We need a two-arm pneumatic rotary pick-and-place unit with a parallel gripper on each arm. It's for young companies that still load their assembly benches by hand and want a first automatic cell running soon. Three stations sit on one circle, a quarter turn apart and at least 140 mm from the turning axis. One arm brings a fresh part to the middle station, the other takes the finished one away, one part every 7 seconds. Parts weigh up to 0.2 kg. Fresh ones are shallow cups, 48 mm across a rim that tapers underneath, to be lifted by that rim and pressed into the nest with at least 130 N. Finished ones have a short 28 mm round neck to grip. I can shim the nests to your heights, but give me 35 mm of lift.

Customers have dry air at 0.5 MPa, 0.7 at worst, in 6 mm tube. Valves and controls are in their cabinet, and every motion needs a place for a bought cylinder switch. The bench plate has four M6 clearance holes, 160 x 80 mm. Everything that turns must stay within 200 mm of the axis and below 270 mm. Keep it under 7.5 kg so one person can lift it in. A 50 N sideways knock at a gripper mustn't push it off station. It should come back within 0.3 mm, and each end of the swing must trim by 2 degrees. Indoors, one shift, about a million cycles a year.

We'll build about 12 a year, mid-priced. We're a small custom automation shop: no budget for tooling that needs hundreds of units to pay back, and two people do all the assembly. Customers' parts will keep changing shape, so whatever touches them should be quick to remake.

# The design

**What the numbers ask for**

Three loads size the unit. The press is 130 N at 0.5 MPa, and whatever gives that gives 1.4 times as much at 0.7 MPa, so the structure is sized for the higher pressure. The sideways knock is 50 N on an arm of about 150 mm, or roughly 7.5 N m. The third is a swing with no air left to throttle it, which throws its whole energy at a stop.

Moving the parts takes little. A quarter turn in 1.5 s needs about 2.8 rad/s², and with an inertia near 0.03 kg m² that is under 0.1 N m.

**Two arms at 90 degrees**

With the arms a quarter turn apart, one 90 degree swing moves both tools on by one station. Arms set opposite each other would need three swing positions, and so a middle stop. The grippers sit 156 mm from the axis.

One lift under the whole turret would save a cylinder, but both tools would then always go down together, and one lift would have to both press and pick. Each arm gets its own lift. The lift body bolts to the arm's outer face with its rods pointing down.

**Turning it, and holding it there**

A vane actuator is compact, but its long sliding seal leaks at the corners and its end stops are hard to trim. I use racks and a pinion. One rack would need a 35 mm bore for the same torque and would push the pinion sideways. Two racks on opposite sides give a pure couple.

Two 25 mm pistons at 0.5 MPa give 2 x 245 N, and on an 18 mm pitch radius that is 8.8 N m, or 57 N at the gripper. With 22 mm bores it would be 44 N, and a 50 N knock would drive the racks back.

The bores are blind, so there is only one end plate, and it doubles as the air manifold. Each of its two cross drillings feeds the near chamber of one rack and, through a long gallery in the body, the far chamber of the other.

The pinion (module 1.5, 24 teeth) runs in a 30 x 55 x 13 bearing above and a 15 x 28 x 7 below, 36.7 mm apart. Pressing at 0.7 MPa puts 216 N x 0.156 m = 34 N m on them, about 920 N radially each. The smaller bearing's static rating is about 2.2 kN.

**Stopping on steel**

Two M14 x 1.5 shock absorbers close the blind end. A rack pushes the plunger in by 12.5 mm, then seats on the steel nose. Screwing the absorber in or out trims that end by 3 degrees either way. An unthrottled swing brings 8.8 N m x 1.57 rad = 13.9 J, or 19.4 J at 0.7 MPa. The absorbers take 20 J, so the margin at full pressure is thin. With both ends trimmed 3 degrees wider it is gone: 12.4 N m x 1.68 rad = 20.7 J before friction.

**Lifts that press without twisting**

A round single rod would let the tool turn. A plain cylinder stacked on a separate slide would be about twice as tall and break the 270 mm limit. Two 14 mm pistons side by side, with their rods tied by a tool plate, guide themselves inside an 85 mm body with 40 mm of stroke.

They push 2 x 154 mm² x 0.5 MPa = 154 N; 12 mm bores would give 113 N. They lift with 104 N.

The press acts 35.5 mm outside the rods. At 0.7 MPa each 7.94 mm rod carries 3.8 N m, about 83 MPa at its tapped end. The rods also bend: at 0.5 MPa and full reach the foot moves roughly 0.3 mm sideways while it presses, before any play in the bushes.

**Grippers and what touches the part**

A 20 mm piston with a 10 mm rod works two bell cranks. Its 4.5 mm stroke moves each jaw 5 mm, with 52 N a jaw at 0.5 MPa. Holding 0.2 kg through a 10 m/s² stop at a friction of 0.2 takes about 10 N a jaw. The fingers hang far below the guide, so the jaws run on balls in hardened rails; plain slides would tip and bind.

The cup tool has paddles with lips that close under the rim. A padded foot between them does the pressing, so the press load bypasses the jaws. The other tool has short fingers hollowed to a 13.5 mm radius, which meet a 28 mm neck on their edges.

**Printed structure, metal where it slides**

At a dozen units a year nothing repays a mould or an extrusion die. Cradle, hub, arms, brackets and fingers are printed in PETG. An arm milled from a 76 x 86 x 54 mm block would mostly become chips, and new fingers can be printed overnight.

The arm's 10 mm foot alone would see 216 N x 85 mm / 900 mm³ = 20 MPa where it leaves the flange, and would sag with time. A brace from foot to wall takes most of that.

PETG creeps under screws. Clamping it directly, the cradle's four M6 screws would want retightening. Steel sleeves and limiters therefore carry the preload in cradle, hub, arm feet, brackets and fingers. They end 0.2 mm short, so the screw nips the print before it seats on metal. The arm and bracket sleeves also act as dowels.

Rotary body, flange, lift and gripper bodies are milled or turned in 6061 and anodised. The rotary body in steel would weigh three times as much and use up most of the mass limit alone. Racks are C45, the pinion is case-hardened 16MnCr5, rails, jaws and levers are hardened 420 stainless, and the rod guides are bronze. Thin flat pieces are laser cut.

**Air and switches**

All ports are M5 with fittings for 6 mm tube. The eight elbows on the turret point up and lean inward; on the grippers' outer faces they would reach 199 mm, right at the limit. Tubes come from above and are tied to the braces. Two throttles on the end plate set the swing.

Bought parts include bearings, balls, seals, magnets, circlips, absorbers and fittings. Switch slots are T-shaped on the rotary body and both lifts, and C-shaped on the grippers. A wide dovetail in the left lift's side would need a switch holder of its own. A lift screw crosses the T-slot there near mid-height, so one switch sits above it and one below.

**Putting it together**

Absorbers go in first, then the racks. A gauge on the end plate's dowels holds both racks by slots in their ends while the pinion drops in. Retainer, gasket, end plate and flange follow, and the actuator is bolted into the cradle from below. Then comes the hub, and on it first the left arm with its lift and tool, then the right. A complete tool comes off with two screws and a finger with two. The end plate can't be reached until the actuator is out of the cradle.

**Check against the brief**

Three changes named from here on aren't in the model yet: the left lift's wider bores, the shorter lips and the brake. All hold up its release, the brake unless the give under a knock is allowed.

- Station radius, at least 140 mm: met, 156 mm.
- One part in 7 s: 5.8 s planned (two swings 3.0, four lift moves 1.9, three grips 0.9); to be tested.
- Payload 0.2 kg: met, with 52 N a jaw where 10 N is needed, and 104 N to lift under 1 kg of tool and part.
- 48 mm rim: not shown. The open lips pass 49 mm, only 0.5 mm a side, which 0.3 mm of return error and the tolerances of print and cup can use up. Lips 1 mm shorter would leave 1.5 mm a side and still reach 3.5 mm under the rim. The jaws reach their stop just as they touch the rim, so the lips carry the cup rather than squeeze it.
- 28 mm neck: met; the shut fingers hold 27 mm, so there is grip left.
- Press 130 N: missed by the sum, and to be tested. The pistons give 154 N, but the offset foot wedges the rods in their guides, which are about 24 mm apart at full reach. At a friction of 0.1 that leaves 154 / (1 + 2 x 0.1 x 35.5 / 24) = 119 N there, and about 133 N at mid-stroke, where only 20 mm of lift is left. With 16 mm bores, in a wider body, the left lift would push with 201 N, and at full reach with 201 / 1.3 = 155 N. Its bushes, pistons, seals and caps have to be worked out anew, and its screws set further out, where such bores don't cut into their holes.
- Lift 35 mm: met, 40 mm.
- Air at 0.5 to 0.7 MPa in 6 mm tube: met, with a regulator locked at 0.5 MPa before the valves. At 0.7 the absorbers would have only 3% in hand on a 90 degree swing, and trimmed fully wide, an unthrottled swing would overload them by up to 4%. The regulator cuts that to 8.8 N m x 1.68 rad = 14.8 J; it would also keep the wider lift under 216 N.
- Switches: a place on every motion. Sensing is to be tested.
- Bench holes 160 x 80 mm: met.
- Within 200 mm and below 270 mm: met but for the tubes, about 175 and 237 mm without them. They come from above, past 270 mm: may they?
- Under 7.5 kg: met by the volumes, about 6.8 kg with the prints solid; the first unit is to be weighed.
- 50 N knock: missed in part. The racks aren't driven back below 57 N, but above 28 N, the share of the rack that isn't on its stop, 0.16 mm of tooth play lets the gripper give about 1.4 mm until the knock is over. May it, if it comes back? If not, an air-operated brake must hold the flange at each end against 50 N x 0.156 m = 7.8 N m, at the cost of another valve; its place and size are still to be worked out.
- Return within 0.3 mm: to be tested.
- Trim 2 degrees: met, 3 degrees.
- A million cycles a year: to be tested, above all on the seals, the bushes and the printed arms.
- Quick to remake: met for the fingers. The pressing foot is one piece with the left bracket; that prints overnight too, but five screws have to come out to change it.
- A dozen a year by two people: no piece needs a mould or die; the assembly hours are still to be worked out.
- Mid price: not costed; that has to be done before release.

The trade-offs are mine. The controller may swing only with both lifts up, because the lowered left bracket would strike the cradle. The lowered right bracket clears the absorbers by 1.5 mm. Nothing mechanical holds the lifts, the swing or a gripped part when air is lost, so pilot check valves sit in the tubes that raise the lifts and in those that shut the grippers. Each of these valves has a hand vent, because the air behind it would go on pinching a finger after the supply is cut. Returning air can swing an arm unthrottled into someone's hand, so the cell gets a soft-start valve, and a guard whose door cuts the air.

design.py (build123d, millimetres) builds the pieces and their assembly, and ends with product, the parts list, where each made piece names the folder of its shop programs. Its other words: bodies: what moves as one, the first standing still; joins: how the copies of a body hold; joints: a tree, each at 0 in the pose drawn; after: joints that move first; stops: copies that meet at the end of a range; loops: pins that close a linkage; couples: gears, screws, belts and cables; followers: pushed along until they touch; order: each copy with the way it comes from, and how far; show: about six seconds of the product at work; stands: false if it is held, hung or bolted down; mounted: what a wall, door or bench holds; along: threaded on before the wire is fixed; yearly: how many are made in a year; spec: the ratings, loads, sizes and flows of such a product; drives: what moves each axis; tools: tool points with their payload. Part 1 of 3:

FILE: design.py
"""Two-arm pneumatic rotary pick-and-place unit: a twin-rack rotary actuator, two twin-rod lifts, two parallel grippers."""
import math
from types import SimpleNamespace

from build123d import *


# Threads (ISO 261), drills and air
PITCH = {1.6: 0.35, 2.5: 0.45, 4: 0.7, 5: 0.8, 6: 1, 8: 1.25}
TAP_DRILL = {1.6: 1.25, 2.5: 2.05, 4: 3.3, 5: 4.2, 6: 5, 8: 6.8}
CLEARANCE = {1.6: 1.8, 2.5: 2.9, 4: 4.5, 5: 5.5, 6: 6.6, 8: 9}
DRILL_POINT = 118
LEAD_IN, BREAK = 0.3, 0.2
PORT, PORT_DEPTH, PLUG_THREAD = 5, 5, 6  # M5 air ports, ISO 16030
PRESS, RING_PRESS = 0.02, 0.01  # interference of pins, and of the bearings' inner rings (k5)
SLIP, PIN_PLAY = 0.05, 0.03  # play of turned pieces in their seats, and of dowels in the piece that comes off
PIN_PILOT, REAM_SHORT = 0.1, 0.5  # a pin's flat-bottomed hole is drilled so much under, and reamed to so far from its floor
PRESSURE, MOST_PRESSURE = 0.5, 0.7  # MPa
RING_CORD, RING_GROOVE_W, RING_GROOVE_H = 1.5, 2, 1.25  # static O-rings, squeezed by a sixth
RING_LEAD, CAP_LEAD, LEAD_BLEND = (0.3, 15), (0.3, 20), 1  # the O-rings' lead-ins, ISO 3601-2: step, angle, and radius into the seat
# What slides is sealed by low-friction lips; seals, bores, teeth and raceways are greased for life with lithium grease NLGI 2
PISTON_GROOVE_W, PISTON_GROOVE_H, ROD_GROOVE_W, ROD_GROOVE_H, LIP = 2, 2, 2.5, 1.5, 0.15
MOUTH_STEP, MOUTH_ANGLE, MOUTH_L = 0.25, 30, 3.9  # a bore is wider where its piston's lips pass a port on the way in
CLIP_T, CLIP_GROOVE_W, CLIP_SPRING, SPIRAL_WALL = 1, 1.1, 0.1, 1.4  # DIN 472 grooves; round a rod, a ring without lugs
INSERTS, INSERT_ROOM = {4: (5.6, 8), 6: (8, 12.7)}, 1  # heat-set inserts: hole and length
PINCH = 0.2  # sleeves and limiters end so far short of the metal, and their screws squeeze the print until they seat
DOWEL, DOWEL_DEPTH, DOWEL_PLAY, DOWEL_SLOT = (6, 16), 8, 0.2, 1.5  # dowels from metal into a print
SMALL_DOWEL, SMALL_DOWEL_DEPTH = (4, 10), 5  # into a reamed hole
T_MOUTH, T_WIDTH, T_LIP, T_DEPTH = 5.2, 6.5, 1.1, 4  # the slot for T-slot cylinder switches

# Rotary body: origin on the swing axis, in its bottom face
BODY_X0, BODY_X1, BODY_W, BODY_H = -78, 89, 107, 49
BODY_SCREWS = [(x, y) for x in (-60, 60) for y in (-9, 9)]  # M6
BODY_THREAD, BODY_DOWELS = 14, [(-72, 0), (72, 0)]
SWITCH_CHANNEL, T_ENTRY_X, T_ENTRY_D = (80, 8, 4), 36, 7  # in the rear face, with a T-slot for the swing's two switches in its floor
CHANNEL_EDGE = 0.3  # the channel's rim is broken, as are all outside edges
RACK_BORE, RACK_Y, RACK_Z = 25, 26.5, 21.5
RACK_BORE_DRILL, RACK_BORE_END, RACK_DRILL_END, RACK_BORE_LEAD = 24.5, 70, 73, 0.8
WINDOW_D, WINDOW_X, WINDOW_RAMP = 26, 16, 2.5  # the bores are wider than a seal's lip where the pinion's room opens into them
GEAR_ROOM_D, GEAR_ROOM_Z, VENT_D = 41, 10.5, 21
UPPER_BEARING, UPPER_BEARING_Z = (30, 55, 13), 36.2  # 6006, ISO 15; it stands proud, so the retainer grips it
LOWER_BEARING, LOWER_BEARING_Z, LOWER_SEAT_Z = (15, 28, 7), 2.5, 2  # 6902, ISO 15; its outer ring floats
SEAT_LEAD = 0.5
GALLERY_D, GALLERIES = 9, [(-36, 40), (44.5, 12)]  # y, z of the passages to the far chambers
GALLERY_PLUG, GALLERY_PLUG_PITCH, GALLERY_PLUG_L, GALLERY_THREAD = 10, 1, 8, 10  # DIN 906 M10 x 1
LINK_X, LINK_OFFSET, LINK_DEPTH, PLUG_L = 71, 8, 22, 4  # cross holes from the galleries to the bores
ABSORBER, ABSORBER_PITCH, ABSORBER_L, ABSORBER_STROKE = 14, 1.5, 69, 12.5  # shock absorbers, whose steel noses stop the racks
ABSORBER_Z = RACK_Z - 5  # low enough for the lowered right bracket to stand over them
ABSORBER_NOSE, ABSORBER_HEX, PLUNGER_D, PLUNGER_GUIDE, PLUNGER_HEAD = (12, 2), (12, 6), 4.8, 10, (8, 3)
STOP_WASHER, STOP_NUT = (ABSORBER, 22, 1.5), (21, 7)
NAMEPLATE, NAMEPLATE_AT = (66, 33, 0.46), (-2, 23)

# End plate: origin in its inner face
END_T = 13
MANIFOLD_X, MANIFOLD_Z, MANIFOLD_DEPTH = -5, (5.8, 43.2), 41.5
CHANNEL_W, CHANNEL_DEPTH, BRIDGE_Y = 4.2, 5.5, 13
CHANNELS = [
    ((-BRIDGE_Y, MANIFOLD_Z[0]), (BRIDGE_Y, MANIFOLD_Z[0])),
    ((-RACK_Y, MANIFOLD_Z[0]), (-RACK_Y, RACK_Z - 7)),
    ((GALLERIES[1][0], MANIFOLD_Z[0]), GALLERIES[1]),
    ((-BRIDGE_Y, MANIFOLD_Z[1]), (BRIDGE_Y, MANIFOLD_Z[1])),
    ((RACK_Y, MANIFOLD_Z[1]), (RACK_Y, RACK_Z + 7)),
    ((GALLERIES[0][0], MANIFOLD_Z[1]), GALLERIES[0]),
]
END_SCREWS = [(-46, 26), (46, 26), (0, 15.5), (0, 33.5)]  # M5
END_COUNTERBORE, END_THREAD, END_DOWELS = (9.5, 5.5), 11, [(-46, 17), (46, 35)]
GASKET_POCKET, GASKET_R, GASKET_DEPTH, GASKET_T, GASKET_PLAY = (104, 46), 5, 0.8, 1, 0.4
GASKET_WINDOWS = [((0, 24.5), 20, 27), ((-46, 25), 6, 34), ((46, 31), 6, 22)]  # round the screws and dowels, so the rubber can spread

# Racks and pinion
MODULE, TEETH, PRESSURE_ANGLE, BACKLASH = 1.5, 24, 20, 0.08
PITCH_R, TOOTH_PITCH = MODULE * TEETH / 2, MODULE * math.pi
RACK_D, RACK_L, RACK_GAPS, RACK_FLAT_L, RACK_CHAMFER = 24.6, 104, 12, 62, 0.8
RACK_PITCH_LINE = RACK_Y - PITCH_R
LIP_SEAL_X, LIP_GROOVE_W, LIP_GROOVE_D = 47.5, 4, 19
WEAR_RING_X, WEAR_GROOVE_W, WEAR_GROOVE_D = 41, 4, 22
GAUGE_SLOT = (14, 4, 3)  # in the near end: a setting gauge holds the rack square and at its depth while the pinion goes in
RACK_MAGNET, MAGNET_FLAT_L, MAGNET_FLAT_Y, MAGNET_SEAT = (10, 3), 30, 8.5, (10.1, 0.3)  # it stands free on a flat, so the steel backs it and doesn't short it
TEETH_Z, TEETH_LEAD, SHOULDER_D, SHOULDER_Z, PINION_Z0, PINION_Z1 = 11.5, 1.5, 19, 9.5, 3, 52.9
PINION_SCREW_R, PINION_SCREWS, PINION_THREAD = 10, 6, 10
PINION_PIN, PINION_PIN_ANGLE, PINION_PIN_DEPTH = (3, 10), 30, 5
RETAINER_D, RETAINER_BORE, RETAINER_T, RETAINER_SCREW_R, RETAINER_THREAD = 76, 49, 3.42, 33, 9

# Flange: origin in its underside
FLANGE_D, FLANGE_T, FLANGE_GAP, FLANGE_CHAMFER = 142, 20, 0.5, 0.5
FLANGE_RECESS_D, FLANGE_RECESS = 106, 8
BOSS_D, BOSS_Z, PILOT_DEPTH, PILOT_PLAY = 38, -0.3, 4, 0.03
CENTRE_D, CENTRE_DEPTH = 44, 8
HUB_SCREW_R, HUB_THREAD = 61, 14
HUB_DOWEL_X = 45

# Cradle: origin under the swing axis
CRADLE_X0, CRADLE_H, CRADLE_R, CRADLE_EDGE, CRADLE_PLAY = -105.5, 37.5, 11, 2.5, 0.3
CRADLE_SEAT_Z, CRADLE_COUNTERBORE, CRADLE_POCKET = 15.3, 13.5, (98, 91, 32)
BODY_LIMITER = (6.4, 9, 22)  # takes the body screws' preload off the print
BENCH_INSERTS = [(x, y) for x in (-88, 72) for y in (-40, 40)]  # M6

# Hub and arms: x along the left arm, y along the right one
HUB_T, HUB_EDGE_R, HUB_POCKET_D, HUB_LIP_R = 16, 9, 17, 0.5
HUB_SLEEVE, HUB_SLEEVE_FLANGE, HUB_SLEEVE_SHANK = (8.4, 11, 10), 16, 8.6  # steel sleeves take the screws' preload
HUB_POCKET_Z = HUB_SLEEVE_SHANK + PINCH
ARM_SEAT, ARM_PLAY = 2, 0.2
ARM_X0, ARM_X1, ARM_FOOT_T, ARM_WALL_T = 34, 110, 10, 13
ARM_INSIDE_R, ARM_TOP_R, ARM_TOE_R, ARM_EDGE_R = 22, 9, 5, 4
BRACE_EDGE_R, BRACE_ROOT_R, BRACE_HEAD_R, BRACE_SUNK, BRACE_CREST = 3, 5, 2, 2.5, 1
ARM_SCREWS = [(x, y) for x in (44, 60) for y in (-18, 18)]  # M5, through the hub into the flange
ARM_COUNTERBORE, ARM_SLEEVE, ARM_SLEEVE_FLANGE = (12.5, 5), (5.3, 7), (12, 1)  # the sleeves are the arm's dowels too
ARM_SLEEVE_L = HUB_T - ARM_SEAT + ARM_FOOT_T - ARM_COUNTERBORE[1] - PINCH

# Lifts: origin in the middle of the body's bottom face
LIFT_L, LIFT_CORNER = 85, 0.6
LIFT_BORE, LIFT_SEAT_D, LIFT_GROOVE_D, STROKE = 14, 15, 15.7, 40  # the widest bores that screws and grooves leave room for
LIFT_DOWELS_Z = (10, 55)  # in the web, into the arm
ROD_D, ROD_L, ROD_THREAD = 7.94, 67, 11  # 5/16 inch chromed shafting
BUSH_Z, BUSH_L, BUSH_HEAD_L, BUSH_BORE = 2, 20, 4, 8  # it seals in the cylinder's bore, so its O-ring passes mouth and circlip groove untouched
BUSH_RING_Z, ROD_SEAL_Z, WIPER_Z, WIPER_GROOVE_W = 11, 17, 2.5, 2
CUSHION, SPLIT = (8.2, 11, 1), 1.5  # cut through at one side, so air gets under a seated piston
PISTON_D, PISTON_L, PISTON_SEAL_Z, PISTON_WAIST_D, PISTON_WAIST_L = 13.6, 6.1, -4.4, 11.5, 2.6
PISTON_MAGNET, PISTON_SPIGOT_D, PISTON_COUNTERBORE, PISTON_HOLE = (6.6, 11, 2), 6.47, (7.3, 4), 4.2  # the wear ring lies over the magnet
LOW_SCREW, HEAD_SEAL = (4, 16, 7, 2.8), (4.1, 7, 1)  # DIN 7984, on a bonded seal that keeps air from passing along it
HALF_D, HALF_L, HALF_RECESS, HALF_PILOT, MAGNET_PLAY = 12.5, 3, 1, (6.5, 0.8), 0.2  # the half centres the piston on the rod
PISTON_STACK = PISTON_L + MAGNET_PLAY + PISTON_MAGNET[2] + HALF_L
SPIGOT_END = HALF_L - HALF_PILOT[1] - PISTON_STACK
CAP_L, CAP_CORD, CAP_GROOVE_W, CAP_GROOVE_D = 2.9, 1, 1.3, 13.5
CAP_Z = BUSH_Z + BUSH_L + 2 * CUSHION[2] + STROKE + PISTON_STACK
PASSAGE_Z, PASSAGE_DEPTH = (BUSH_Z + BUSH_L + 1.9, CAP_Z - 1.7), 32  # the M5 tap drill runs on through the web to the far bore
PLUG_COUNTERBORE = (10, 3)  # right body
SLANT_D, SLANTS = 2, ((-42, 0.7), (25, -0.9))  # the right lift's lower and upper port passage: angle, and mouth above the port's axis
LIFT_HOLE_D, LIFT_COUNTERBORE_D, LIFT_COUNTERBORE_EDGE = 4.3, 8, 0.5
MIDDLE_GROOVE = (10.6, 3)  # left body: mouth, depth; flanks at 45 degrees
SWITCH_GROOVE_Y, SWITCH_GROOVE_EDGE = 20.7, 0.6  # T-slots: two in the right body's front, one in the middle of the left body's side
SIDE_HOLES_Z, SIDE_THREAD = (26, 65), 5
COLLAR_L = 5.6
PLATE_Z, PLATE_SCREW_Y, PLATE_COUNTERBORE, PLATE_CORNER = 94, 21.5, (7.6, 4.3), 0.5
ROD_RECESS, SLEEVE_RECESS = 1, 2  # in the tool plate, for the rods above and the bracket's sleeves below
# Each side; brace: where its outer and inner face meet the arm's foot (x) and wall (z); out: how far the rods stand out
LEFT = SimpleNamespace(
    turn=0, thick=21, width=54, rods=23, z=137, shift=0, out=33, ports=PASSAGE_Z, leans=(14, 33), plate=(20, 53, 8),
    screws=[(-21.5, 38), (21.5, 38)], head_depth=4, arm_h=86, heel_r=14,
    brace=((38, 83), (61, 58)), brace_w=16, grip_leans=(16, 24))
RIGHT = SimpleNamespace(
    turn=90, thick=22, width=58, rods=25, z=128.5, shift=4.6, out=21.5, ports=(38.5, 74), leans=(23, 22), plate=(20, 56, 10),
    screws=[(0, 65), (-23.5, 18), (23.5, 18)], head_depth=4.6, arm_h=78, heel_r=11,
    brace=((37.5, 69), (53, 51)), brace_w=23, grip_leans=(20, 19))
SIDES = (LEFT, RIGHT)

# Brackets: origin under the tool plate, in the plane of the arm's face; outlines are x, z, corner radius
BRACKET_BACK = [(0.5, 0, 0), (21.3, 0, 0), (24.5, 17, 20), (24.5, 34, 4.5), (30.5, 34, 1)]
RIGHT_BRACKET = [*BRACKET_BACK, (30.5, -3.2, 0), (38, -3.2, 1), (38, -13, 3), (0.5, -13, 6)]
LEFT_BRACKET = [*BRACKET_BACK, (30.5, -4, 0), (38, -4, 0), (38, -23, 0), (22, -20.5, 20), (0.5, -12, 4)]
LEFT_BRACKET_BEVEL = ((LEFT.plate[1] / 2, -8), (14, -24))  # y, z
BRACKET_EDGE_R, BRACKET_SEAT, BRACKET_COUNTERBORE_D = 0.9, 9, 9.4
BRACKET_SLEEVE, BRACKET_SLEEVE_FLANGE = (4.2, 6), (9, 1)  # hollow dowels into the tool plate
BRACKET_SLEEVE_L = BRACKET_SEAT + SLEEVE_RECESS - PINCH
GRIP_COUNTERBORE_D, STAY_COUNTERBORE_D, STAY_THREAD = 10.2, 8.6, 7  # a third screw, lower down, unloads the upright
GRIP_LIMITER, STAY_LIMITER, FINGER_LIMITER = (5.3, 7, 4), (4.2, 5.5, 5), (4.2, 5.5, 8)  # they take the screws' preload off the prints
BEAM_W, BEAM_X, BEAM_TOP, BEAM_Z, BEAM_R, BEAM_EDGE_R = 14, 61.5, -4.5, -24, 8, 1.5
FOOT_D, FOOT_Z, FOOT_PAD_D, FOOT_PAD_T = 30, -43, 31.5, 4
FOOT_NECK = [(6.8, BEAM_Z + 1), (7.3, -27), (9.8, -31), (13.6, -34.8), (FOOT_D / 2, -39.5)]

# Grippers: origin on the piston's axis, in the body's bottom face; drawn shut
GRIP_X, GRIP_Z = 156, 100.5
GRIP_T, GRIP_W, GRIP_H, RAIL_L, RAIL_H = 31, 37, 51.5, 47, 9.5
SKIRT_H, SKIRT_GROOVE_Z, SKIRT_GROOVE = 6.3, 2, (2.2, 1.3)
RELIEF = (10.4, 0.5)
SENSOR_Y, SENSOR_W, SENSOR_DEPTH, SENSOR_Z = 7, 3.4, 3, 15.6
C_SLOT_D, C_SLOT_SUNK, C_SLOT_L = 4.2, 2.5, 30  # behind the grooves, the slot for round 4 mm cylinder switches
GRIP_MOUNT_Y, GRIP_MOUNT_Z, GRIP_MOUNT_THREAD = 14.5, 19.6, 10
GRIP_SIDE_X, GRIP_SIDE_Z, GRIP_SIDE_THREAD = 10.6, 12.6, 6
GRIP_PORTS = [(-8.5, 27), (8.5, 41.5)]  # shut, open
GRIP_PASSAGE_D, GRIP_PASSAGE_DEPTH = 2, 14.5
GRIP_BORE, GRIP_FLOOR_Z, GRIP_SEAT_D, GRIP_CAP_Z, GRIP_CAP_L = 20, 25.5, 21, 44, 5.2
GRIP_MOUTH_D, GRIP_GROOVE_D = 22, 23  # wider than the cap's O-ring, which meets only its lead-in
GRIP_ROD_D, GRIP_SEAL_Z, GRIP_BUMPER = 10, 21, (10.5, 16, 1)
JAW_TRAVEL, GRIP_STROKE = 5, 4.5
PIVOT_Y, PIVOT_Z, PIVOT_VENT_D, PIVOT_VENT_EDGE = 12, 7.2, 3, 0.7
PIVOT_PIN, PIVOT_DEPTH = (4, 32), 28  # pressed home from the back, where they stand out as dowels for the bracket
LEVER_ANGLE = math.degrees(math.atan(GRIP_STROKE / 2 / PIVOT_Y))
LEVER_DROP = JAW_TRAVEL / 2 / math.sin(math.radians(LEVER_ANGLE))
LEVER_T, FORK_T, LEVER_HUB_R, LEVER_TIP_R, LEVER_NECK, LEVER_PLAY = 5, 2.4, 3.6, 2, 3, 0.05
FORK_W, FORK_L, FORK_ROOT, FORK_STEP, FORK_SLOT, LEVER_FILLET = 6.2, 14.2, 11.5, 8, 3.1, 1.3
CROSS_PIN, CROSS_PIN_Z = (3, 8), PIVOT_Z + GRIP_STROKE / 2  # ISO 8734, in the middle of a hole through both cheeks of the rod
HOOK_ANGLE = 40  # a lever hangs so far below its place while its fork is hooked on the cross pin
LEVER_ROOM, LEVER_ROOM_R = (5.6, 34.8, 14), 2  # in body and rail; its corners clear the levers' edges
GRIP_ROD_Z, GRIP_SLOT_W, GRIP_SLOT_Z = 6.4, 5.2, 14.2
GRIP_PISTON_D, GRIP_PISTON_Z, GRIP_PISTON_L, GRIP_STEP = 19.85, 32.5, 5, (16, 1.5)
GRIP_MAGNET, GRIP_SPIGOT_D, GRIP_TOP_Z, GRIP_BOSS_D = (12.1, 18, 2.5), 12, 40.2, 10
RAIL_SCREWS = [(x, y) for x in (-11.8, 11.8) for y in (-6.5, 6.5)]  # M2.5
RAIL_COUNTERBORE, RAIL_THREAD = (4.9, 2.8), 7
RAIL_DOWEL, RAIL_DOWELS, RAIL_DOWEL_DEPTH = (3, 8), [(11.5, 17), (-11.5, -17)], 4
CHANNEL_HALF, CHANNEL_Z, RAIL_LINE_Z, RAIL_LINE = 6.7, -4.5, -5.4, (1.2, 0.5)
BALL_D, BALL_X, BALL_Z, BALLS_Y = 3, 6.3, -7.2, (7, 10, 13, 16)
RACE_R, CONTACT_ANGLE, RACE_PRELOAD = 1.6, 45, 0.002  # gothic arches, which each ball touches at four points
BALL_STOP, BALL_STOP_Y = (1.5, 14), 1.9  # a pin across the jaw ends both rows squarely
SLIDER_HALF, SLIDER_Y, SLIDER_Z = 5.9, (0.3, 17.7), (-10, -4.8)
JAW_Y, JAW_W, JAW_Z, JAW_NECK_W, JAW_NECK_Z = (9, 15), 10, -35.5, 8, -16
JAW_FILLET = 1.6  # the cutter's radius in the jaw's inside corners
JAW_HOLES_Z, JAW_COUNTERSINK = (-21, -30), 0.7
JAW_RECESS = 1  # a finger's two limiters stand so far into the jaw, as its dowels
JAW_POCKET, JAW_POCKET_R, JAW_POCKET_Z = (7.6, 4.1), 1.25, -8.8
KEEPER_T, KEEPER_HALF, KEEPER_EAR_R = 0.91, 5.9, 1.25
KEEPER_SCREWS, KEEPER_THREAD, KEEPER_PIN, KEEPER_PIN_Z = [(-2.3, -8.2), (2.3, -8.2)], 3, (1.5, 4), -6.4

# Fingers, in the gripper's frame
FINGER_W, FINGER_T, FINGER_TOP, FINGER_TOP_R, FINGER_EDGE_R = 12.5, 8.5, -15, 3.5, 1.2
FINGER_COUNTERBORE_D, FINGER_HOLE_D = 7.8, FINGER_LIMITER[1] + PIN_PLAY
PADDLE_W, PADDLE_Y, PADDLE_Z, PADDLE_ROOT_R = 25.5, 33.5, (-62.5, -47), 4
PADDLE_KNEE, PADDLE_SWELL, PADDLE_RIM_R, PADDLE_LIP_R, PADDLE_LIP_Z, PADDLE_NOSE_R = -19, 4.5, 24, 19.5, (-56.5, -52.5), 4
PADDLE_OPEN_R = PADDLE_LIP_R + JAW_TRAVEL  # the lips are round about the axis when open, and so pass the work's rim
TIP_W, TIP_Z, TIP_INSIDE_R, TIP_OUTSIDE_R, TIP_WAIST_Z, TIP_HORN_Y = 20, (-50, -43), 13.5, 15, -36.5, 9.5

# Push-in elbows, M5 to 6 mm tube: origin in the port's face
ELBOW_HEX, ELBOW_HEX_T, ELBOW_THREAD, ELBOW_STEM, ELBOW_BORE = 12, 3.8, 3.5, (8, 11), 2.5
ELBOW_SLEEVE, ELBOW_BEND_D, ELBOW_H, TUBE_D = (13.2, 13), 11.5, 18.8, 6
ELBOW_BARREL = [(ELBOW_BEND_D / 2, 7), (8.9, 10), (8.7, 15.5), (7.9, 20.3)]
ELBOW_SHANK, PORT_SEAL, PORT_SEAL_GROOVE = (12, 5), (6, 1), (5.6, 8.6, 0.8)
ELBOW_RING, ELBOW_COLLAR = (15, 20.3, 22.3), (16.2, 22.8, 26)

BODY_Z = CRADLE_H
FLANGE_Z = BODY_Z + BODY_H + FLANGE_GAP
HUB_Z = FLANGE_Z + FLANGE_T
ARM_Z = HUB_Z + HUB_T - ARM_SEAT
SWING_POSE = -1.7
SWING = 90  # from station to station
RACK_X = PITCH_R * math.radians(SWING / 2 - SWING_POSE)
RACK_TRAVEL = PITCH_R * math.radians(SWING)

UP = (Align.CENTER, Align.CENTER, Align.MIN)
DOWN = (Align.CENTER, Align.CENTER, Align.MAX)
CUT = Mode.SUBTRACT


# ---------------------------------------------------------------- features

def facing(direction, *points):
    """Places on a face that looks along direction."""
    return Locations(*[Plane(p, z_dir=direction).location for p in points])


def circle_of(radius, count, start=0):
    return [(radius * math.cos(a), radius * math.sin(a)) for a in (math.radians(start + 360 * k / count) for k in range(count))]


def point_length(d):
    return d / 2 / math.tan(math.radians(DRILL_POINT / 2))


def tap_drill_depth(size, thread):
    return thread + 2 * PITCH[size]


def bore(d, depth, lead=0):
    """A flat-bottomed or through hole at each place, with its lead-in."""
    Cylinder(d / 2, depth, align=DOWN, mode=CUT)
    if lead:
        Cone(d / 2, d / 2 + lead, lead, align=DOWN, mode=CUT)


def drilled(d, depth):
    """A blind hole that ends in the drill's point."""
    bore(d, depth)
    with Locations((0, 0, -depth)):
        Cone(0, d / 2, point_length(d), align=DOWN, mode=CUT)


def tapped(size, thread, drill_depth=None):
    drilled(TAP_DRILL[size], drill_depth or tap_drill_depth(size, thread))
    bore(size, thread, LEAD_IN)


def dowel_hole(d, depth, fit=-PRESS):
    """Reamed to depth, in a hole drilled a little deeper."""
    drilled(d - 0.2, depth + 0.8)
    bore(d + fit, depth, LEAD_IN)


def stopped_hole(d, depth):
    """For a pin that is pressed home on its floor."""
    bore(d - PIN_PILOT, depth)
    bore(d - PRESS, depth - REAM_SHORT, LEAD_IN)


def eased_mouth(d):
    """A cylinder's mouth, widened past its port, with a shallow cone into the bore."""
    bore(d + 2 * MOUTH_STEP, MOUTH_L)
    with Locations((0, 0, -MOUTH_L)):
        Cone(d / 2, d / 2 + MOUTH_STEP, MOUTH_STEP / math.tan(math.radians(MOUTH_ANGLE)), align=DOWN, mode=CUT)


def lead_length(step, angle):
    return step / math.tan(math.radians(angle))


def ring_lead(d, step, angle):
    """The shallow cone below each place that squeezes an O-ring into its seat, with no edge between them."""
    length = lead_length(step, angle)
    add(turned([(0, 0), (d + 2 * step, 0), (d, -length, LEAD_BLEND), (d, -length - LEAD_BLEND), (0, -length - LEAD_BLEND)]), mode=CUT)


def t_slot(face, middle, edge=0):
    """Corners (height, across) of a switch's T-slot in a face at that height."""
    half = [(0, T_MOUTH / 2 + edge), *[(edge, T_MOUTH / 2)] * (edge > 0), (T_LIP, T_MOUTH / 2), (T_LIP, T_WIDTH / 2), (T_DEPTH, T_WIDTH / 2)]
    return [(face - depth, middle + way * across) for way in (1, -1) for depth, across in half[::way]]


def counterbored(size, head, length):
    bore(CLEARANCE[size], length)
    bore(*head)


def seated(d, length, head_d, room):
    """A sleeve's hole below each place, and room for its screw's head above."""
    bore(d, length)
    Cylinder(head_d / 2, room, align=UP, mode=CUT)


def insert_hole(size):
    bore(INSERTS[size][0], INSERTS[size][1] + INSERT_ROOM)


DOWEL_ROOM, SMALL_DOWEL_ROOM = DOWEL[1] - DOWEL_DEPTH + 1, SMALL_DOWEL[1] - SMALL_DOWEL_DEPTH + 1


def dowel_seats(places):
    """In a print: a hole that locates it, and a slot along x that only clocks it."""
    with BuildSketch() as sketch:
        with Locations(places[0]):
            Circle((DOWEL[0] + DOWEL_PLAY) / 2)
        with Locations(places[1]):
            SlotCenterToCenter(DOWEL_SLOT, DOWEL[0] + DOWEL_PLAY)
    return sketch.sketch


def outline(corners, plane=Plane.XY):
    """A face through corners (u, v) or (u, v, radius)."""
    with BuildSketch(plane) as sketch:
        with BuildLine():
            Polyline(*[c[:2] for c in corners], close=True)
        make_face()
        for c in corners:
            if len(c) > 2 and c[2]:
                fillet(sketch.vertices().sort_by_distance(c[:2])[0], c[2])
    return sketch.sketch


def turned(profile):
    """A body of revolution about z through (diameter, z) or (diameter, z, radius)."""
    with BuildPart() as part:
        revolve(outline([(d / 2, *rest) for d, *rest in profile], Plane.XZ), Axis.Z)
    return part.part


def groove(d_from, d_to, z, width):
    """Profile points of a square groove about z, rising."""
    return [(d_from, z - width / 2), (d_to, z - width / 2), (d_to, z + width / 2), (d_from, z + width / 2)]


def rim(d, z0, z1, edge, *between):
    """Profile points of an outside diameter with both edges broken."""
    return [(d - 2 * edge, z0), (d, z0 + edge), *between, (d, z1 - edge), (d - 2 * edge, z1)]


def flanged_sleeve(shank, flange, length):
    """Origin in its tip; length is its shank's."""
    (inside, hole), (outside, thick) = shank, flange
    return turned([(inside, 0), (hole - SLIP - 2 * LEAD_IN, 0), (hole - SLIP, LEAD_IN), (hole - SLIP, length), (outside, length), (outside, length + thick), (inside, length + thick)])


def rod_places(side):
    return [(0, -side.rods / 2), (0, side.rods / 2)]


# ---------------------------------------------------------------- base and rotary actuator

def make_cradle():
    wall_x = BODY_X0 - END_T - CRADLE_PLAY
    with BuildPart() as part:
        extrude(outline([(CRADLE_X0, -BODY_W / 2, CRADLE_R), (BODY_X1, -BODY_W / 2), (BODY_X1, BODY_W / 2), (CRADLE_X0, BODY_W / 2, CRADLE_R)]), CRADLE_H + BODY_H, dir=(0, 0, 1))
        fillet([e for e in part.edges().group_by(Axis.Z)[-1] if e.center().X < BODY_X1 - 1], CRADLE_EDGE)
        with Locations((wall_x, 0, CRADLE_H)):
            Box(BODY_X1 - wall_x, BODY_W, BODY_H, align=(Align.MIN, Align.CENTER, Align.MIN), mode=CUT)
        with BuildSketch(Plane.XY.offset(CRADLE_H)):
            RectangleRounded(*CRADLE_POCKET[:2], CRADLE_R)
        extrude(amount=-CRADLE_POCKET[2], mode=CUT)
        with facing((0, 0, -1), *BODY_SCREWS):
            bore(BODY_LIMITER[1] + ARM_PLAY, CRADLE_H)
            bore(CRADLE_COUNTERBORE, CRADLE_SEAT_Z)
        extrude(Pos(0, 0, CRADLE_H) * dowel_seats(BODY_DOWELS), -DOWEL_ROOM, mode=CUT)
        with facing((0, 0, -1), *BENCH_INSERTS):
            insert_hole(6)
    return part.part


LINKS = [((LINK_X, -RACK_Y - LINK_OFFSET, BODY_H), (0, 0, 1)), ((LINK_X, BODY_W / 2, RACK_Z - LINK_OFFSET), (0, 1, 0))]
RETAINER_SCREWS = circle_of(RETAINER_SCREW_R, 4, 45)
ABSORBER_HOLES = [(BODY_X1, y, ABSORBER_Z) for y in (-RACK_Y, RACK_Y)]
WINDOW = [(RACK_BORE, -WINDOW_X - WINDOW_RAMP), (WINDOW_D, -WINDOW_X), (WINDOW_D, WINDOW_X), (RACK_BORE, WINDOW_X + WINDOW_RAMP)]
T_SLOT_Y = BODY_W / 2 - SWITCH_CHANNEL[2]


def make_rotary_body():
    length = BODY_X1 - BODY_X0
    with BuildPart() as part:
        with Locations((BODY_X0, 0, 0)):
            Box(length, BODY_W, BODY_H, align=(Align.MIN, Align.CENTER, Align.MIN))
        with Locations((0, 0, BODY_H)):  # bearing seats and the pinion's room
            bore(UPPER_BEARING[1], BODY_H - UPPER_BEARING_Z, SEAT_LEAD)
            bore(GEAR_ROOM_D, BODY_H - GEAR_ROOM_Z)
        with facing((0, 0, -1), (0, 0, 0)):
            bore(VENT_D, GEAR_ROOM_Z, LEAD_IN)
        with Locations((0, 0, GEAR_ROOM_Z)):
            bore(LOWER_BEARING[1], GEAR_ROOM_Z - LOWER_SEAT_Z, SEAT_LEAD)
        with facing((-1, 0, 0), *[(BODY_X0, y, RACK_Z) for y in (-RACK_Y, RACK_Y)]):  # rack bores
            drilled(RACK_BORE_DRILL, RACK_DRILL_END - BODY_X0)
            bore(RACK_BORE, RACK_BORE_END - BODY_X0, RACK_BORE_LEAD)
        with facing((1, 0, 0), *[(0, y, RACK_Z) for y in (-RACK_Y, RACK_Y)]):
            add(turned([(0, WINDOW[0][1]), *WINDOW, (0, WINDOW[-1][1])]), mode=CUT)
        with facing((1, 0, 0), *ABSORBER_HOLES):
            bore(ABSORBER, BODY_X1 - RACK_DRILL_END, LEAD_IN)
        with facing((1, 0, 0), *[(BODY_X1, y, z) for y, z in GALLERIES]):
            bore(GALLERY_D, length)
            bore(GALLERY_PLUG, GALLERY_THREAD, LEAD_IN)
        for at, direction in LINKS:
            with facing(direction, at):
                tapped(PORT, PLUG_THREAD, LINK_DEPTH)
        with facing((-1, 0, 0), *[(BODY_X0, y, z) for y, z in END_SCREWS]):
            tapped(5, END_THREAD)
        with facing((-1, 0, 0), *[(BODY_X0, y, z) for y, z in END_DOWELS]):
            dowel_hole(SMALL_DOWEL[0], SMALL_DOWEL_DEPTH)
        with Locations(*[(x, y, BODY_H) for x, y in RETAINER_SCREWS]):
            tapped(4, RETAINER_THREAD)
        with facing((0, 0, -1), *BODY_SCREWS):
            tapped(6, BODY_THREAD)
        with facing((0, 0, -1), *BODY_DOWELS):
            dowel_hole(DOWEL[0], DOWEL_DEPTH)
        with BuildSketch(Plane.XZ.offset(-BODY_W / 2)), Locations((0, RACK_Z)):
            SlotOverall(*SWITCH_CHANNEL[:2])
        extrude(amount=SWITCH_CHANNEL[2], mode=CUT)
        chamfer(part.edges(Select.LAST).group_by(Axis.Y)[-1], CHANNEL_EDGE)
        extrude(outline(t_slot(T_SLOT_Y, RACK_Z), Plane.YZ), T_ENTRY_X, both=True, mode=CUT)
        with facing((0, 1, 0), *[(x, T_SLOT_Y, RACK_Z) for x in (-T_ENTRY_X, T_ENTRY_X)]):
            bore(T_ENTRY_D, T_DEPTH)
    return part.part


def make_end_plate():
    """The manifold: each cross drilling feeds one near chamber, and the gallery to the other rack's far chamber."""
    with BuildPart() as part:
        Box(END_T, BODY_W, BODY_H, align=(Align.MAX, Align.CENTER, Align.MIN))
        with BuildSketch(Plane.YZ):
            with Locations((0, BODY_H / 2)):
                RectangleRounded(*GASKET_POCKET, GASKET_R)
        extrude(amount=-GASKET_DEPTH, mode=CUT)
        with BuildSketch(Plane.YZ):
            for start, end in CHANNELS:
                SlotCenterPoint((Vector(start) + Vector(end)) / 2, end, CHANNEL_W)
        extrude(amount=-CHANNEL_DEPTH, mode=CUT)
        for way in (-1, 1):  # plugged in front, ports behind
            with facing((0, way, 0), *[(MANIFOLD_X, way * BODY_W / 2, z) for z in MANIFOLD_Z]):
                tapped(PORT, PLUG_THREAD, MANIFOLD_DEPTH)
        with facing((-1, 0, 0), *[(-END_T, y, z) for y, z in END_SCREWS]):
            counterbored(5, END_COUNTERBORE, END_T)
        with facing((1, 0, 0), *[(-GASKET_DEPTH, y, z) for y, z in END_DOWELS]):
            dowel_hole(SMALL_DOWEL[0], SMALL_DOWEL_ROOM - GASKET_DEPTH, PIN_PLAY)
    return part.part


def make_end_gasket():
    with BuildPart() as part:
        with BuildSketch():
            with Locations((0, BODY_H / 2)):
                RectangleRounded(*[size - 2 * GASKET_PLAY for size in GASKET_POCKET], GASKET_R)
            with Locations((-RACK_Y, RACK_Z), (RACK_Y, RACK_Z)):
                Circle(RACK_BORE / 2, mode=CUT)
            with Locations(*GALLERIES):
                Circle(GALLERY_D / 2, mode=CUT)
            for centre, width, height in GASKET_WINDOWS:
                with Locations(centre):
                    RectangleRounded(width, height, 2.5, mode=CUT)
        extrude(amount=GASKET_T)
    return part.part


def make_nameplate():
    with BuildPart() as part:
        with BuildSketch():
            RectangleRounded(*NAMEPLATE[:2], 1)
        extrude(amount=NAMEPLATE[2])
    return part.part


RACK_GROOVES = [(-LIP_SEAL_X, LIP_GROOVE_D, LIP_GROOVE_W), (-WEAR_RING_X, WEAR_GROOVE_D, WEAR_GROOVE_W),
                (WEAR_RING_X, WEAR_GROOVE_D, WEAR_GROOVE_W), (LIP_SEAL_X, LIP_GROOVE_D, LIP_GROOVE_W)]


def make_rack_piston():
    """Along z, its stop face at the top, its teeth toward +y."""
    slope, half = math.tan(math.radians(PRESSURE_ANGLE)), TOOTH_PITCH / 4 + BACKLASH / 2
    root, tip = RACK_PITCH_LINE - 1.25 * MODULE, RACK_PITCH_LINE + MODULE
    with BuildPart() as part:
        grooves = [p for z, d, width in RACK_GROOVES for p in groove(RACK_D, d, z, width)]
        add(turned([(0, -RACK_L / 2), *rim(RACK_D, -RACK_L / 2, RACK_L / 2, RACK_CHAMFER, *grooves), (0, RACK_L / 2)]))
        with BuildSketch(Plane.XY.offset(-RACK_L / 2)):
            SlotOverall(*GAUGE_SLOT[:2])
        extrude(amount=GAUGE_SLOT[2], mode=CUT)
        with Locations((0, tip, 0)):
            Box(RACK_D, RACK_D, RACK_FLAT_L, align=(Align.CENTER, Align.MIN, Align.CENTER), mode=CUT)
        with BuildSketch(Plane.YZ):
            with GridLocations(0, TOOTH_PITCH, 1, RACK_GAPS):
                Polygon((root, -half + 1.25 * MODULE * slope), (tip, -half - MODULE * slope), (tip, half + MODULE * slope), (root, half - 1.25 * MODULE * slope), align=None)
        extrude(amount=RACK_D, both=True, mode=CUT)
        with Locations((0, -MAGNET_FLAT_Y, 0)):
            Box(RACK_D, RACK_D, MAGNET_FLAT_L, align=(Align.CENTER, Align.MAX, Align.CENTER), mode=CUT)
        with facing((0, -1, 0), (0, -MAGNET_FLAT_Y, 0)):
            bore(*MAGNET_SEAT)
    return part.part


def tooth_gap():
    """One involute gap of the pinion, about +x."""
    angle = math.radians(PRESSURE_ANGLE)
    base, root, tip = PITCH_R * math.cos(angle), PITCH_R - 1.25 * MODULE, PITCH_R + 1.1 * MODULE
    at_base = (TOOTH_PITCH / 2 + BACKLASH) / (2 * PITCH_R) - (math.tan(angle) - angle)
    flank = []
    for k in range(6):
        radius = base + (tip - base) * (k / 5) ** 1.5
        roll = math.acos(min(base / radius, 1))
        turn = at_base + math.tan(roll) - roll
        flank.append((radius * math.cos(turn), radius * math.sin(turn)))
    foot = (root, 0.45 * flank[0][1])
    with BuildSketch() as gap:
        with BuildLine():
            Line((root, 0), foot)
            curve = Spline(*flank)
            TangentArc(flank[0], foot, tangent=-(curve % 0))
            Line(flank[-1], (flank[-1][0], 0))
            mirror(about=Plane.XZ)
        make_face()
    return gap.sketch


PINION_HOLES = circle_of(PINION_SCREW_R, PINION_SCREWS)
PINION_PIN_AT = circle_of(PINION_SCREW_R, 1, PINION_PIN_ANGLE)[0]
PINION_TIP_D = 2 * (PITCH_R + MODULE)
JOURNALS = LOWER_BEARING[0] + RING_PRESS, UPPER_BEARING[0] + RING_PRESS


def make_pinion():
    (lower, upper), gap = JOURNALS, tooth_gap()
    with BuildPart() as part:
        add(turned([(0, PINION_Z0), (lower - 2 * SEAT_LEAD, PINION_Z0), (lower, PINION_Z0 + SEAT_LEAD), (lower, SHOULDER_Z), (SHOULDER_D, SHOULDER_Z),
                    (SHOULDER_D, TEETH_Z), (PINION_TIP_D - 2 * TEETH_LEAD, TEETH_Z), (PINION_TIP_D, TEETH_Z + TEETH_LEAD), (PINION_TIP_D, UPPER_BEARING_Z),
                    (upper, UPPER_BEARING_Z), (upper, PINION_Z1 - SEAT_LEAD), (upper - 2 * SEAT_LEAD, PINION_Z1), (0, PINION_Z1)]))
        with BuildSketch(Plane.XY.offset(TEETH_Z)):
            with PolarLocations(0, TEETH):
                add(gap)
        extrude(amount=UPPER_BEARING_Z - TEETH_Z, mode=CUT)
        with Locations(*[(x, y, PINION_Z1) for x, y in PINION_HOLES]):
            tapped(4, PINION_THREAD)
        with Locations((*PINION_PIN_AT, PINION_Z1)):
            dowel_hole(PINION_PIN[0], PINION_PIN_DEPTH)
    return part.part


def make_bearing_retainer():
    with BuildPart() as part:
        Cylinder(RETAINER_D / 2, RETAINER_T, align=UP)
        Hole(RETAINER_BORE / 2)
        with Locations(*RETAINER_SCREWS):
            Hole(CLEARANCE[4] / 2)
    return part.part


HUB_SCREWS = circle_of(HUB_SCREW_R, 4, 45)
HUB_DOWELS = [(-HUB_DOWEL_X, 0), (HUB_DOWEL_X, 0)]
ARM_HOLES = [tuple(Vector(place).rotate(Axis.Z, side.turn))[:2] for side in SIDES for place in ARM_SCREWS]


def make_flange():
    with BuildPart() as part:
        add(turned([(0, BOSS_Z), (BOSS_D, BOSS_Z), (BOSS_D, FLANGE_RECESS), (FLANGE_RECESS_D, FLANGE_RECESS), (FLANGE_RECESS_D, 0),
                    *rim(FLANGE_D, 0, FLANGE_T, FLANGE_CHAMFER), (0, FLANGE_T)]))
        with facing((0, 0, -1), (0, 0, BOSS_Z)):
            bore(JOURNALS[1] + PILOT_PLAY, PILOT_DEPTH, LEAD_IN)
        with Locations((0, 0, FLANGE_T)):
            bore(CENTRE_D, CENTRE_DEPTH)
        with Locations(*PINION_HOLES):
            Hole(CLEARANCE[4] / 2)
        with facing((0, 0, -1), (*PINION_PIN_AT, BOSS_Z + PILOT_DEPTH)):
            dowel_hole(PINION_PIN[0], PINION_PIN_DEPTH + 0.5, PILOT_PLAY)
        with Locations(*[(x, y, FLANGE_T) for x, y in HUB_SCREWS]):
            tapped(8, HUB_THREAD)
        with Locations(*[(x, y, FLANGE_T) for x, y in ARM_HOLES]):
            tapped(5, HUB_THREAD)
        with Locations(*[(x, y, FLANGE_T) for x, y in HUB_DOWELS]):
            dowel_hole(DOWEL[0], DOWEL_DEPTH)
    return part.part


# ---------------------------------------------------------------- hub and arms

def make_hub():
    with BuildPart() as part:
        Cylinder(FLANGE_D / 2, HUB_T, align=UP)
        fillet(part.edges().sort_by(Axis.Z)[-1], HUB_EDGE_R)
        Hole(CENTRE_D / 2)
        with Locations(*[(x, y, HUB_T) for x, y in HUB_SCREWS]):
            bore(HUB_POCKET_D, HUB_T - HUB_POCKET_Z)
        fillet([e for e in part.edges().filter_by(GeomType.BSPLINE) if e.center().Z > HUB_POCKET_Z], HUB_LIP_R)
        with Locations(*HUB_SCREWS):
            Hole((HUB_SLEEVE[1] + ARM_PLAY) / 2)
        extrude(dowel_seats(HUB_DOWELS), DOWEL_ROOM, mode=CUT)
        for side in SIDES:  # a seat for each arm
            seat = Plane.XY.offset(HUB_T - ARM_SEAT).rotated((0, 0, side.turn))
            with BuildSketch(seat):
                with Locations((ARM_X0 - ARM_PLAY, 0)):
                    RectangleRounded(FLANGE_D / 2, side.width + 2 * ARM_PLAY, ARM_EDGE_R, align=(Align.MIN, Align.CENTER))
            extrude(amount=ARM_SEAT, mode=CUT)
        with Locations(*ARM_HOLES):
            Hole(ARM_SLEEVE[1] / 2)
    return part.part


def make_arm_sleeve():
    return flanged_sleeve(ARM_SLEEVE, ARM_SLEEVE_FLANGE, ARM_SLEEVE_L)


def arm_dowels(side):
    return [(ARM_X1, 0, side.z + z - ARM_Z) for z in LIFT_DOWELS_Z]


def arm(side):
    """x from the swing axis, z from the arm's underside."""
    wall = ARM_X1 - ARM_WALL_T
    profile = outline([(ARM_X0, 0), (ARM_X1, 0, side.heel_r), (ARM_X1, side.arm_h), (wall, side.arm_h, ARM_TOP_R),
                       (wall, ARM_FOOT_T, ARM_INSIDE_R), (ARM_X0, ARM_FOOT_T, ARM_TOE_R)], Plane.XZ)
    root, crest = ARM_FOOT_T - BRACE_SUNK, side.arm_h - BRACE_CREST
    outer, inner = [lambda z, x=x, top=top: (x + (wall - x) * (z - ARM_FOOT_T) / (top - ARM_FOOT_T), z) for x, top in side.brace]
    chin = inner(side.brace[1][1] + 2 * BRACE_SUNK)
    strut = outline([outer(root), inner(root), chin, (ARM_X1 - BRACE_SUNK, chin[1]), (ARM_X1 - BRACE_SUNK, crest), (*outer(crest), BRACE_ROOT_R)], Plane.XZ)
    with BuildPart() as brace:
        extrude(strut, side.brace_w / 2, both=True)
        fillet([e for face in brace.faces().filter_by(Axis.Y) for e in face.edges() if e.center().Z > crest - 0.1 or 0.3 < abs((e % 0.5).X) < 0.95], BRACE_EDGE_R)
    with BuildPart() as part:
        extrude(profile, side.width / 2, both=True)
        cheeks = [e for face in part.faces().filter_by(Axis.Y) for e in face.edges()]
        fillet([e for e in cheeks if e.center().Z > 1 and e.center().X < ARM_X1 - 1 and (e.center().Z > ARM_FOOT_T - 1 or e.center().X < wall)], ARM_EDGE_R)
        add(brace.part)
        fillet([e for e in part.edges(Select.NEW) if e.center().Z < 2 * ARM_FOOT_T], BRACE_ROOT_R)
        fillet(part.edges().sort_by_distance((wall, 0, side.brace[1][1]))[0], BRACE_HEAD_R)
        with Locations(*[(x, y, ARM_FOOT_T - ARM_COUNTERBORE[1]) for x, y in ARM_SCREWS]):
            seated(ARM_SLEEVE[1], ARM_FOOT_T, ARM_COUNTERBORE[0], ARM_COUNTERBORE[1] + BRACE_ROOT_R)
        with facing((1, 0, 0), *arm_dowels(side)):
            bore(SMALL_DOWEL[0] + PIN_PLAY, SMALL_DOWEL_ROOM, LEAD_IN)
        with facing((1, 0, 0), *[(ARM_X1, y, side.z + z - ARM_Z) for y, z in side.screws]):
            insert_hole(4)
    return part.part


def make_left_arm():
    return arm(LEFT)


def make_right_arm():
    return arm(RIGHT)

# ---------------------------------------------------------------- lifts

def lift_blank(side):
    """What both lift bodies share: two bores with their seats and circlip grooves, ports, and holes for screws and dowels."""
    bush, cap = BUSH_Z + side.shift, CAP_Z + side.shift
    with BuildPart() as part:
        Box(side.thick, side.width, LIFT_L, align=UP)
        chamfer(part.edges().filter_by(Axis.Z), LIFT_CORNER)
        with Locations(*[(x, y, LIFT_L) for x, y in rod_places(side)]):
            bore(LIFT_SEAT_D, LIFT_L - cap)
        with Locations(*[(x, y, z) for x, y in rod_places(side) for z in (LIFT_L, cap + CAP_L)]):  # at the mouth, and again past the circlip groove
            ring_lead(LIFT_SEAT_D, *CAP_LEAD)
        with Locations(*[(x, y, cap) for x, y in rod_places(side)]):
            bore(LIFT_BORE, cap)
            eased_mouth(LIFT_BORE)
        with facing((0, 0, -1), *rod_places(side)):
            bore(LIFT_SEAT_D, bush + BUSH_HEAD_L, LEAD_IN)
        with facing((0, 0, -1), *[(x, y, bush + BUSH_HEAD_L) for x, y in rod_places(side)]):
            ring_lead(LIFT_BORE, *RING_LEAD)
        with Locations(*[(x, y, z) for x, y in rod_places(side) for z in (bush, cap + CAP_L + CLIP_GROOVE_W)]):
            bore(LIFT_GROOVE_D, CLIP_GROOVE_W)
        with facing((0, -1, 0), *[(0, -side.width / 2, z) for z in side.ports]):
            tapped(PORT, PORT_DEPTH)
        with facing((1, 0, 0), *[(side.thick / 2, y, z) for y, z in side.screws]):
            bore(LIFT_HOLE_D, side.thick)
            bore(LIFT_COUNTERBORE_D, side.head_depth, LIFT_COUNTERBORE_EDGE)
        with facing((-1, 0, 0), *[(-side.thick / 2, 0, z) for z in LIFT_DOWELS_Z]):
            dowel_hole(SMALL_DOWEL[0], SMALL_DOWEL_DEPTH)
    return part.part


def make_left_lift_body():
    front, edge = LEFT.thick / 2, LEFT.width / 2
    mouth, depth = MIDDLE_GROOVE
    with BuildPart() as part:
        add(lift_blank(LEFT))
        extrude(outline([(front, -mouth / 2), (front, mouth / 2), (front - depth, mouth / 2 - depth), (front - depth, depth - mouth / 2)]), LIFT_L, dir=(0, 0, 1), mode=CUT)
        extrude(outline([(x, y) for y, x in t_slot(edge, 0, SWITCH_GROOVE_EDGE)]), LIFT_L, dir=(0, 0, 1), mode=CUT)
        with facing((0, -1, 0), *[(0, -edge, z) for z in PASSAGE_Z]):  # from the ports through to the far bore
            drilled(TAP_DRILL[PORT], PASSAGE_DEPTH)
    return part.part


def slanted_passages():
    """Mouth, inward direction and length of the right lift's port passages, which reach past the ends of the stroke."""
    wall = (RIGHT.width - RIGHT.rods - LIFT_BORE) / 2
    ways = [Vector(0, 1, 0).rotate(Axis.X, angle) for angle, _ in SLANTS]
    return [(Vector(0, -RIGHT.width / 2, z + offset), inward, wall / inward.Y + 1) for z, (_, offset), inward in zip(RIGHT.ports, SLANTS, ways)]


PLUG_SEATS = [(0, RIGHT.width / 2 - PLUG_COUNTERBORE[1], z + RIGHT.shift) for z in PASSAGE_Z]


def make_right_lift_body():
    edge = RIGHT.width / 2
    with BuildPart() as part:
        add(lift_blank(RIGHT))
        for y in (-SWITCH_GROOVE_Y, SWITCH_GROOVE_Y):
            extrude(outline(t_slot(RIGHT.thick / 2, y, SWITCH_GROOVE_EDGE)), LIFT_L, dir=(0, 0, 1), mode=CUT)
        with facing((0, -1, 0), *[(0, -edge, z) for z in SIDE_HOLES_Z]):
            tapped(4, SIDE_THREAD)
        with facing((0, 1, 0), *PLUG_SEATS):  # plugged cross passages
            Cylinder(PLUG_COUNTERBORE[0] / 2, PLUG_COUNTERBORE[1], align=UP, mode=CUT)
            tapped(PORT, PORT_DEPTH, PASSAGE_DEPTH)
        for mouth, inward, length in slanted_passages():
            with facing(-inward, mouth):
                bore(SLANT_D, length)
    return part.part


def make_lift_rod():
    with BuildPart() as part:
        add(turned([(0, 0), *rim(ROD_D, 0, ROD_L, LEAD_IN), (0, ROD_L)]))
        with facing((0, 0, -1), (0, 0, 0)):
            tapped(4, ROD_THREAD)
        with Locations((0, 0, ROD_L)):
            tapped(4, ROD_THREAD)
    return part.part


def make_lift_piston():
    """Origin in its top face."""
    end = SPIGOT_END
    seal = groove(PISTON_D, LIFT_BORE - 2 * PISTON_GROOVE_H, PISTON_SEAL_Z, PISTON_GROOVE_W)
    with BuildPart() as part:
        add(turned([(0, end), (PISTON_SPIGOT_D, end), (PISTON_SPIGOT_D, -PISTON_L), *rim(PISTON_D, -PISTON_L, -PISTON_WAIST_L, BREAK, *seal),
                    (PISTON_WAIST_D, -PISTON_WAIST_L), (PISTON_WAIST_D, 0), (0, 0)]))
        bore(PISTON_HOLE, -end)
        bore(*PISTON_COUNTERBORE)
    return part.part


def make_piston_half():
    with BuildPart() as part:
        add(turned([(PISTON_HOLE, 0), *rim(HALF_D, 0, HALF_L, BREAK), (PISTON_HOLE, HALF_L)]))
        with facing((0, 0, -1), (0, 0, 0)):
            bore(BUSH_BORE, HALF_RECESS)
        with Locations((0, 0, HALF_L)):
            bore(*HALF_PILOT)
    return part.part


ROD_SEAL_D = BUSH_BORE + 2 * ROD_GROOVE_H
BUSH_GROOVE_D = LIFT_BORE - 2 * RING_GROOVE_H


def make_guide_bush():
    head, shank_d = LIFT_SEAT_D - SLIP, LIFT_BORE - SLIP
    with BuildPart() as part:
        seal = groove(shank_d, BUSH_GROOVE_D, BUSH_RING_Z, RING_GROOVE_W)
        add(turned([(BUSH_BORE, 0), (head - 2 * LEAD_IN, 0), (head, LEAD_IN), (head, BUSH_HEAD_L), (shank_d, BUSH_HEAD_L), *seal,
                    (shank_d, BUSH_L - LEAD_IN), (shank_d - 2 * LEAD_IN, BUSH_L), (BUSH_BORE, BUSH_L)]))
        with Locations((0, 0, BUSH_L)):
            bore(BUSH_BORE, BUSH_L, LEAD_IN)
        for z, width in ((WIPER_Z, WIPER_GROOVE_W), (ROD_SEAL_Z, ROD_GROOVE_W)):
            with Locations((0, 0, z)):
                Cylinder(ROD_SEAL_D / 2, width, mode=CUT)
    return part.part


def make_lift_cap():
    outside = LIFT_SEAT_D - SLIP
    with BuildPart() as part:
        add(turned([(0, 0), *rim(outside, 0, CAP_L, BREAK, *groove(outside, CAP_GROOVE_D, CAP_L / 2, CAP_GROOVE_W)), (0, CAP_L)]))
    return part.part


def make_rod_collar():
    with BuildPart() as part:
        add(turned([(PISTON_HOLE, 0), *rim(ROD_D - SLIP, 0, COLLAR_L, BREAK), (PISTON_HOLE, COLLAR_L)]))
    return part.part


PLATE_SCREWS = [(0, -PLATE_SCREW_Y), (0, PLATE_SCREW_Y)]


def tool_plate_outline(side):
    with BuildSketch() as sketch:
        Rectangle(*side.plate[:2])
        chamfer(sketch.vertices(), PLATE_CORNER)
    return sketch.sketch


def tool_plate(side):
    with BuildPart() as part:
        extrude(tool_plate_outline(side), side.plate[2])
        with facing((0, 0, -1), *rod_places(side)):
            counterbored(4, PLATE_COUNTERBORE, side.plate[2])
        with Locations(*[(x, y, side.plate[2]) for x, y in rod_places(side)]):
            bore(BUSH_BORE, ROD_RECESS, LEAD_IN)
        with facing((0, 0, -1), *PLATE_SCREWS):
            bore(4, side.plate[2])
            bore(BRACKET_SLEEVE[1], SLEEVE_RECESS, LEAD_IN)
    return part.part


def make_left_tool_plate():
    return tool_plate(LEFT)


def make_right_tool_plate():
    return tool_plate(RIGHT)


# ---------------------------------------------------------------- brackets and fingers

UPRIGHT_FACE = BRACKET_BACK[4][0]
GRIP_SCREWS = [(UPRIGHT_FACE - GRIP_LIMITER[2] - PINCH, y, GRIP_Z + GRIP_MOUNT_Z - PLATE_Z) for y in (-GRIP_MOUNT_Y, GRIP_MOUNT_Y)]
GRIP_DOWELS = [(UPRIGHT_FACE, y, GRIP_Z + PIVOT_Z - PLATE_Z) for y in (-PIVOT_Y, PIVOT_Y)]
STAY_AT = (UPRIGHT_FACE - STAY_LIMITER[2] - PINCH, 0, GRIP_Z + CROSS_PIN_Z - PLATE_Z)
UPRIGHT_ROOT_T = UPRIGHT_FACE - BRACKET_BACK[1][0]


def make_bracket_sleeve():
    return flanged_sleeve(BRACKET_SLEEVE, BRACKET_SLEEVE_FLANGE, BRACKET_SLEEVE_L)


def bracket_seats(side):
    return [(side.thick / 2, y, -BRACKET_SEAT) for _, y in PLATE_SCREWS]


def bracket_blank(side, corners):
    """As wide as its tool plate."""
    with BuildPart() as part:
        extrude(outline(corners, Plane.XZ), side.plate[1] / 2, both=True)
        fillet([e for face in part.faces().filter_by(Axis.Y) for e in face.edges() if abs(e.center().Z) > 0.1], BRACKET_EDGE_R)
    return part.part


def bracket_holes(side):
    with facing((0, 0, -1), *bracket_seats(side)):
        seated(BRACKET_SLEEVE[1], BRACKET_SEAT, BRACKET_COUNTERBORE_D, -BEAM_Z)
    with facing((-1, 0, 0), *GRIP_SCREWS):
        seated(GRIP_LIMITER[1] + ARM_PLAY, GRIP_LIMITER[2] + PINCH, GRIP_COUNTERBORE_D, UPRIGHT_ROOT_T)
    with facing((-1, 0, 0), STAY_AT):
        seated(STAY_LIMITER[1] + ARM_PLAY, STAY_LIMITER[2] + PINCH, STAY_COUNTERBORE_D, UPRIGHT_ROOT_T)
    with facing((1, 0, 0), *GRIP_DOWELS):
        bore(PIVOT_PIN[0] + PIN_PLAY, UPRIGHT_ROOT_T, LEAD_IN)


def make_right_bracket():
    with BuildPart() as part:
        add(bracket_blank(RIGHT, RIGHT_BRACKET))
        bracket_holes(RIGHT)
    return part.part
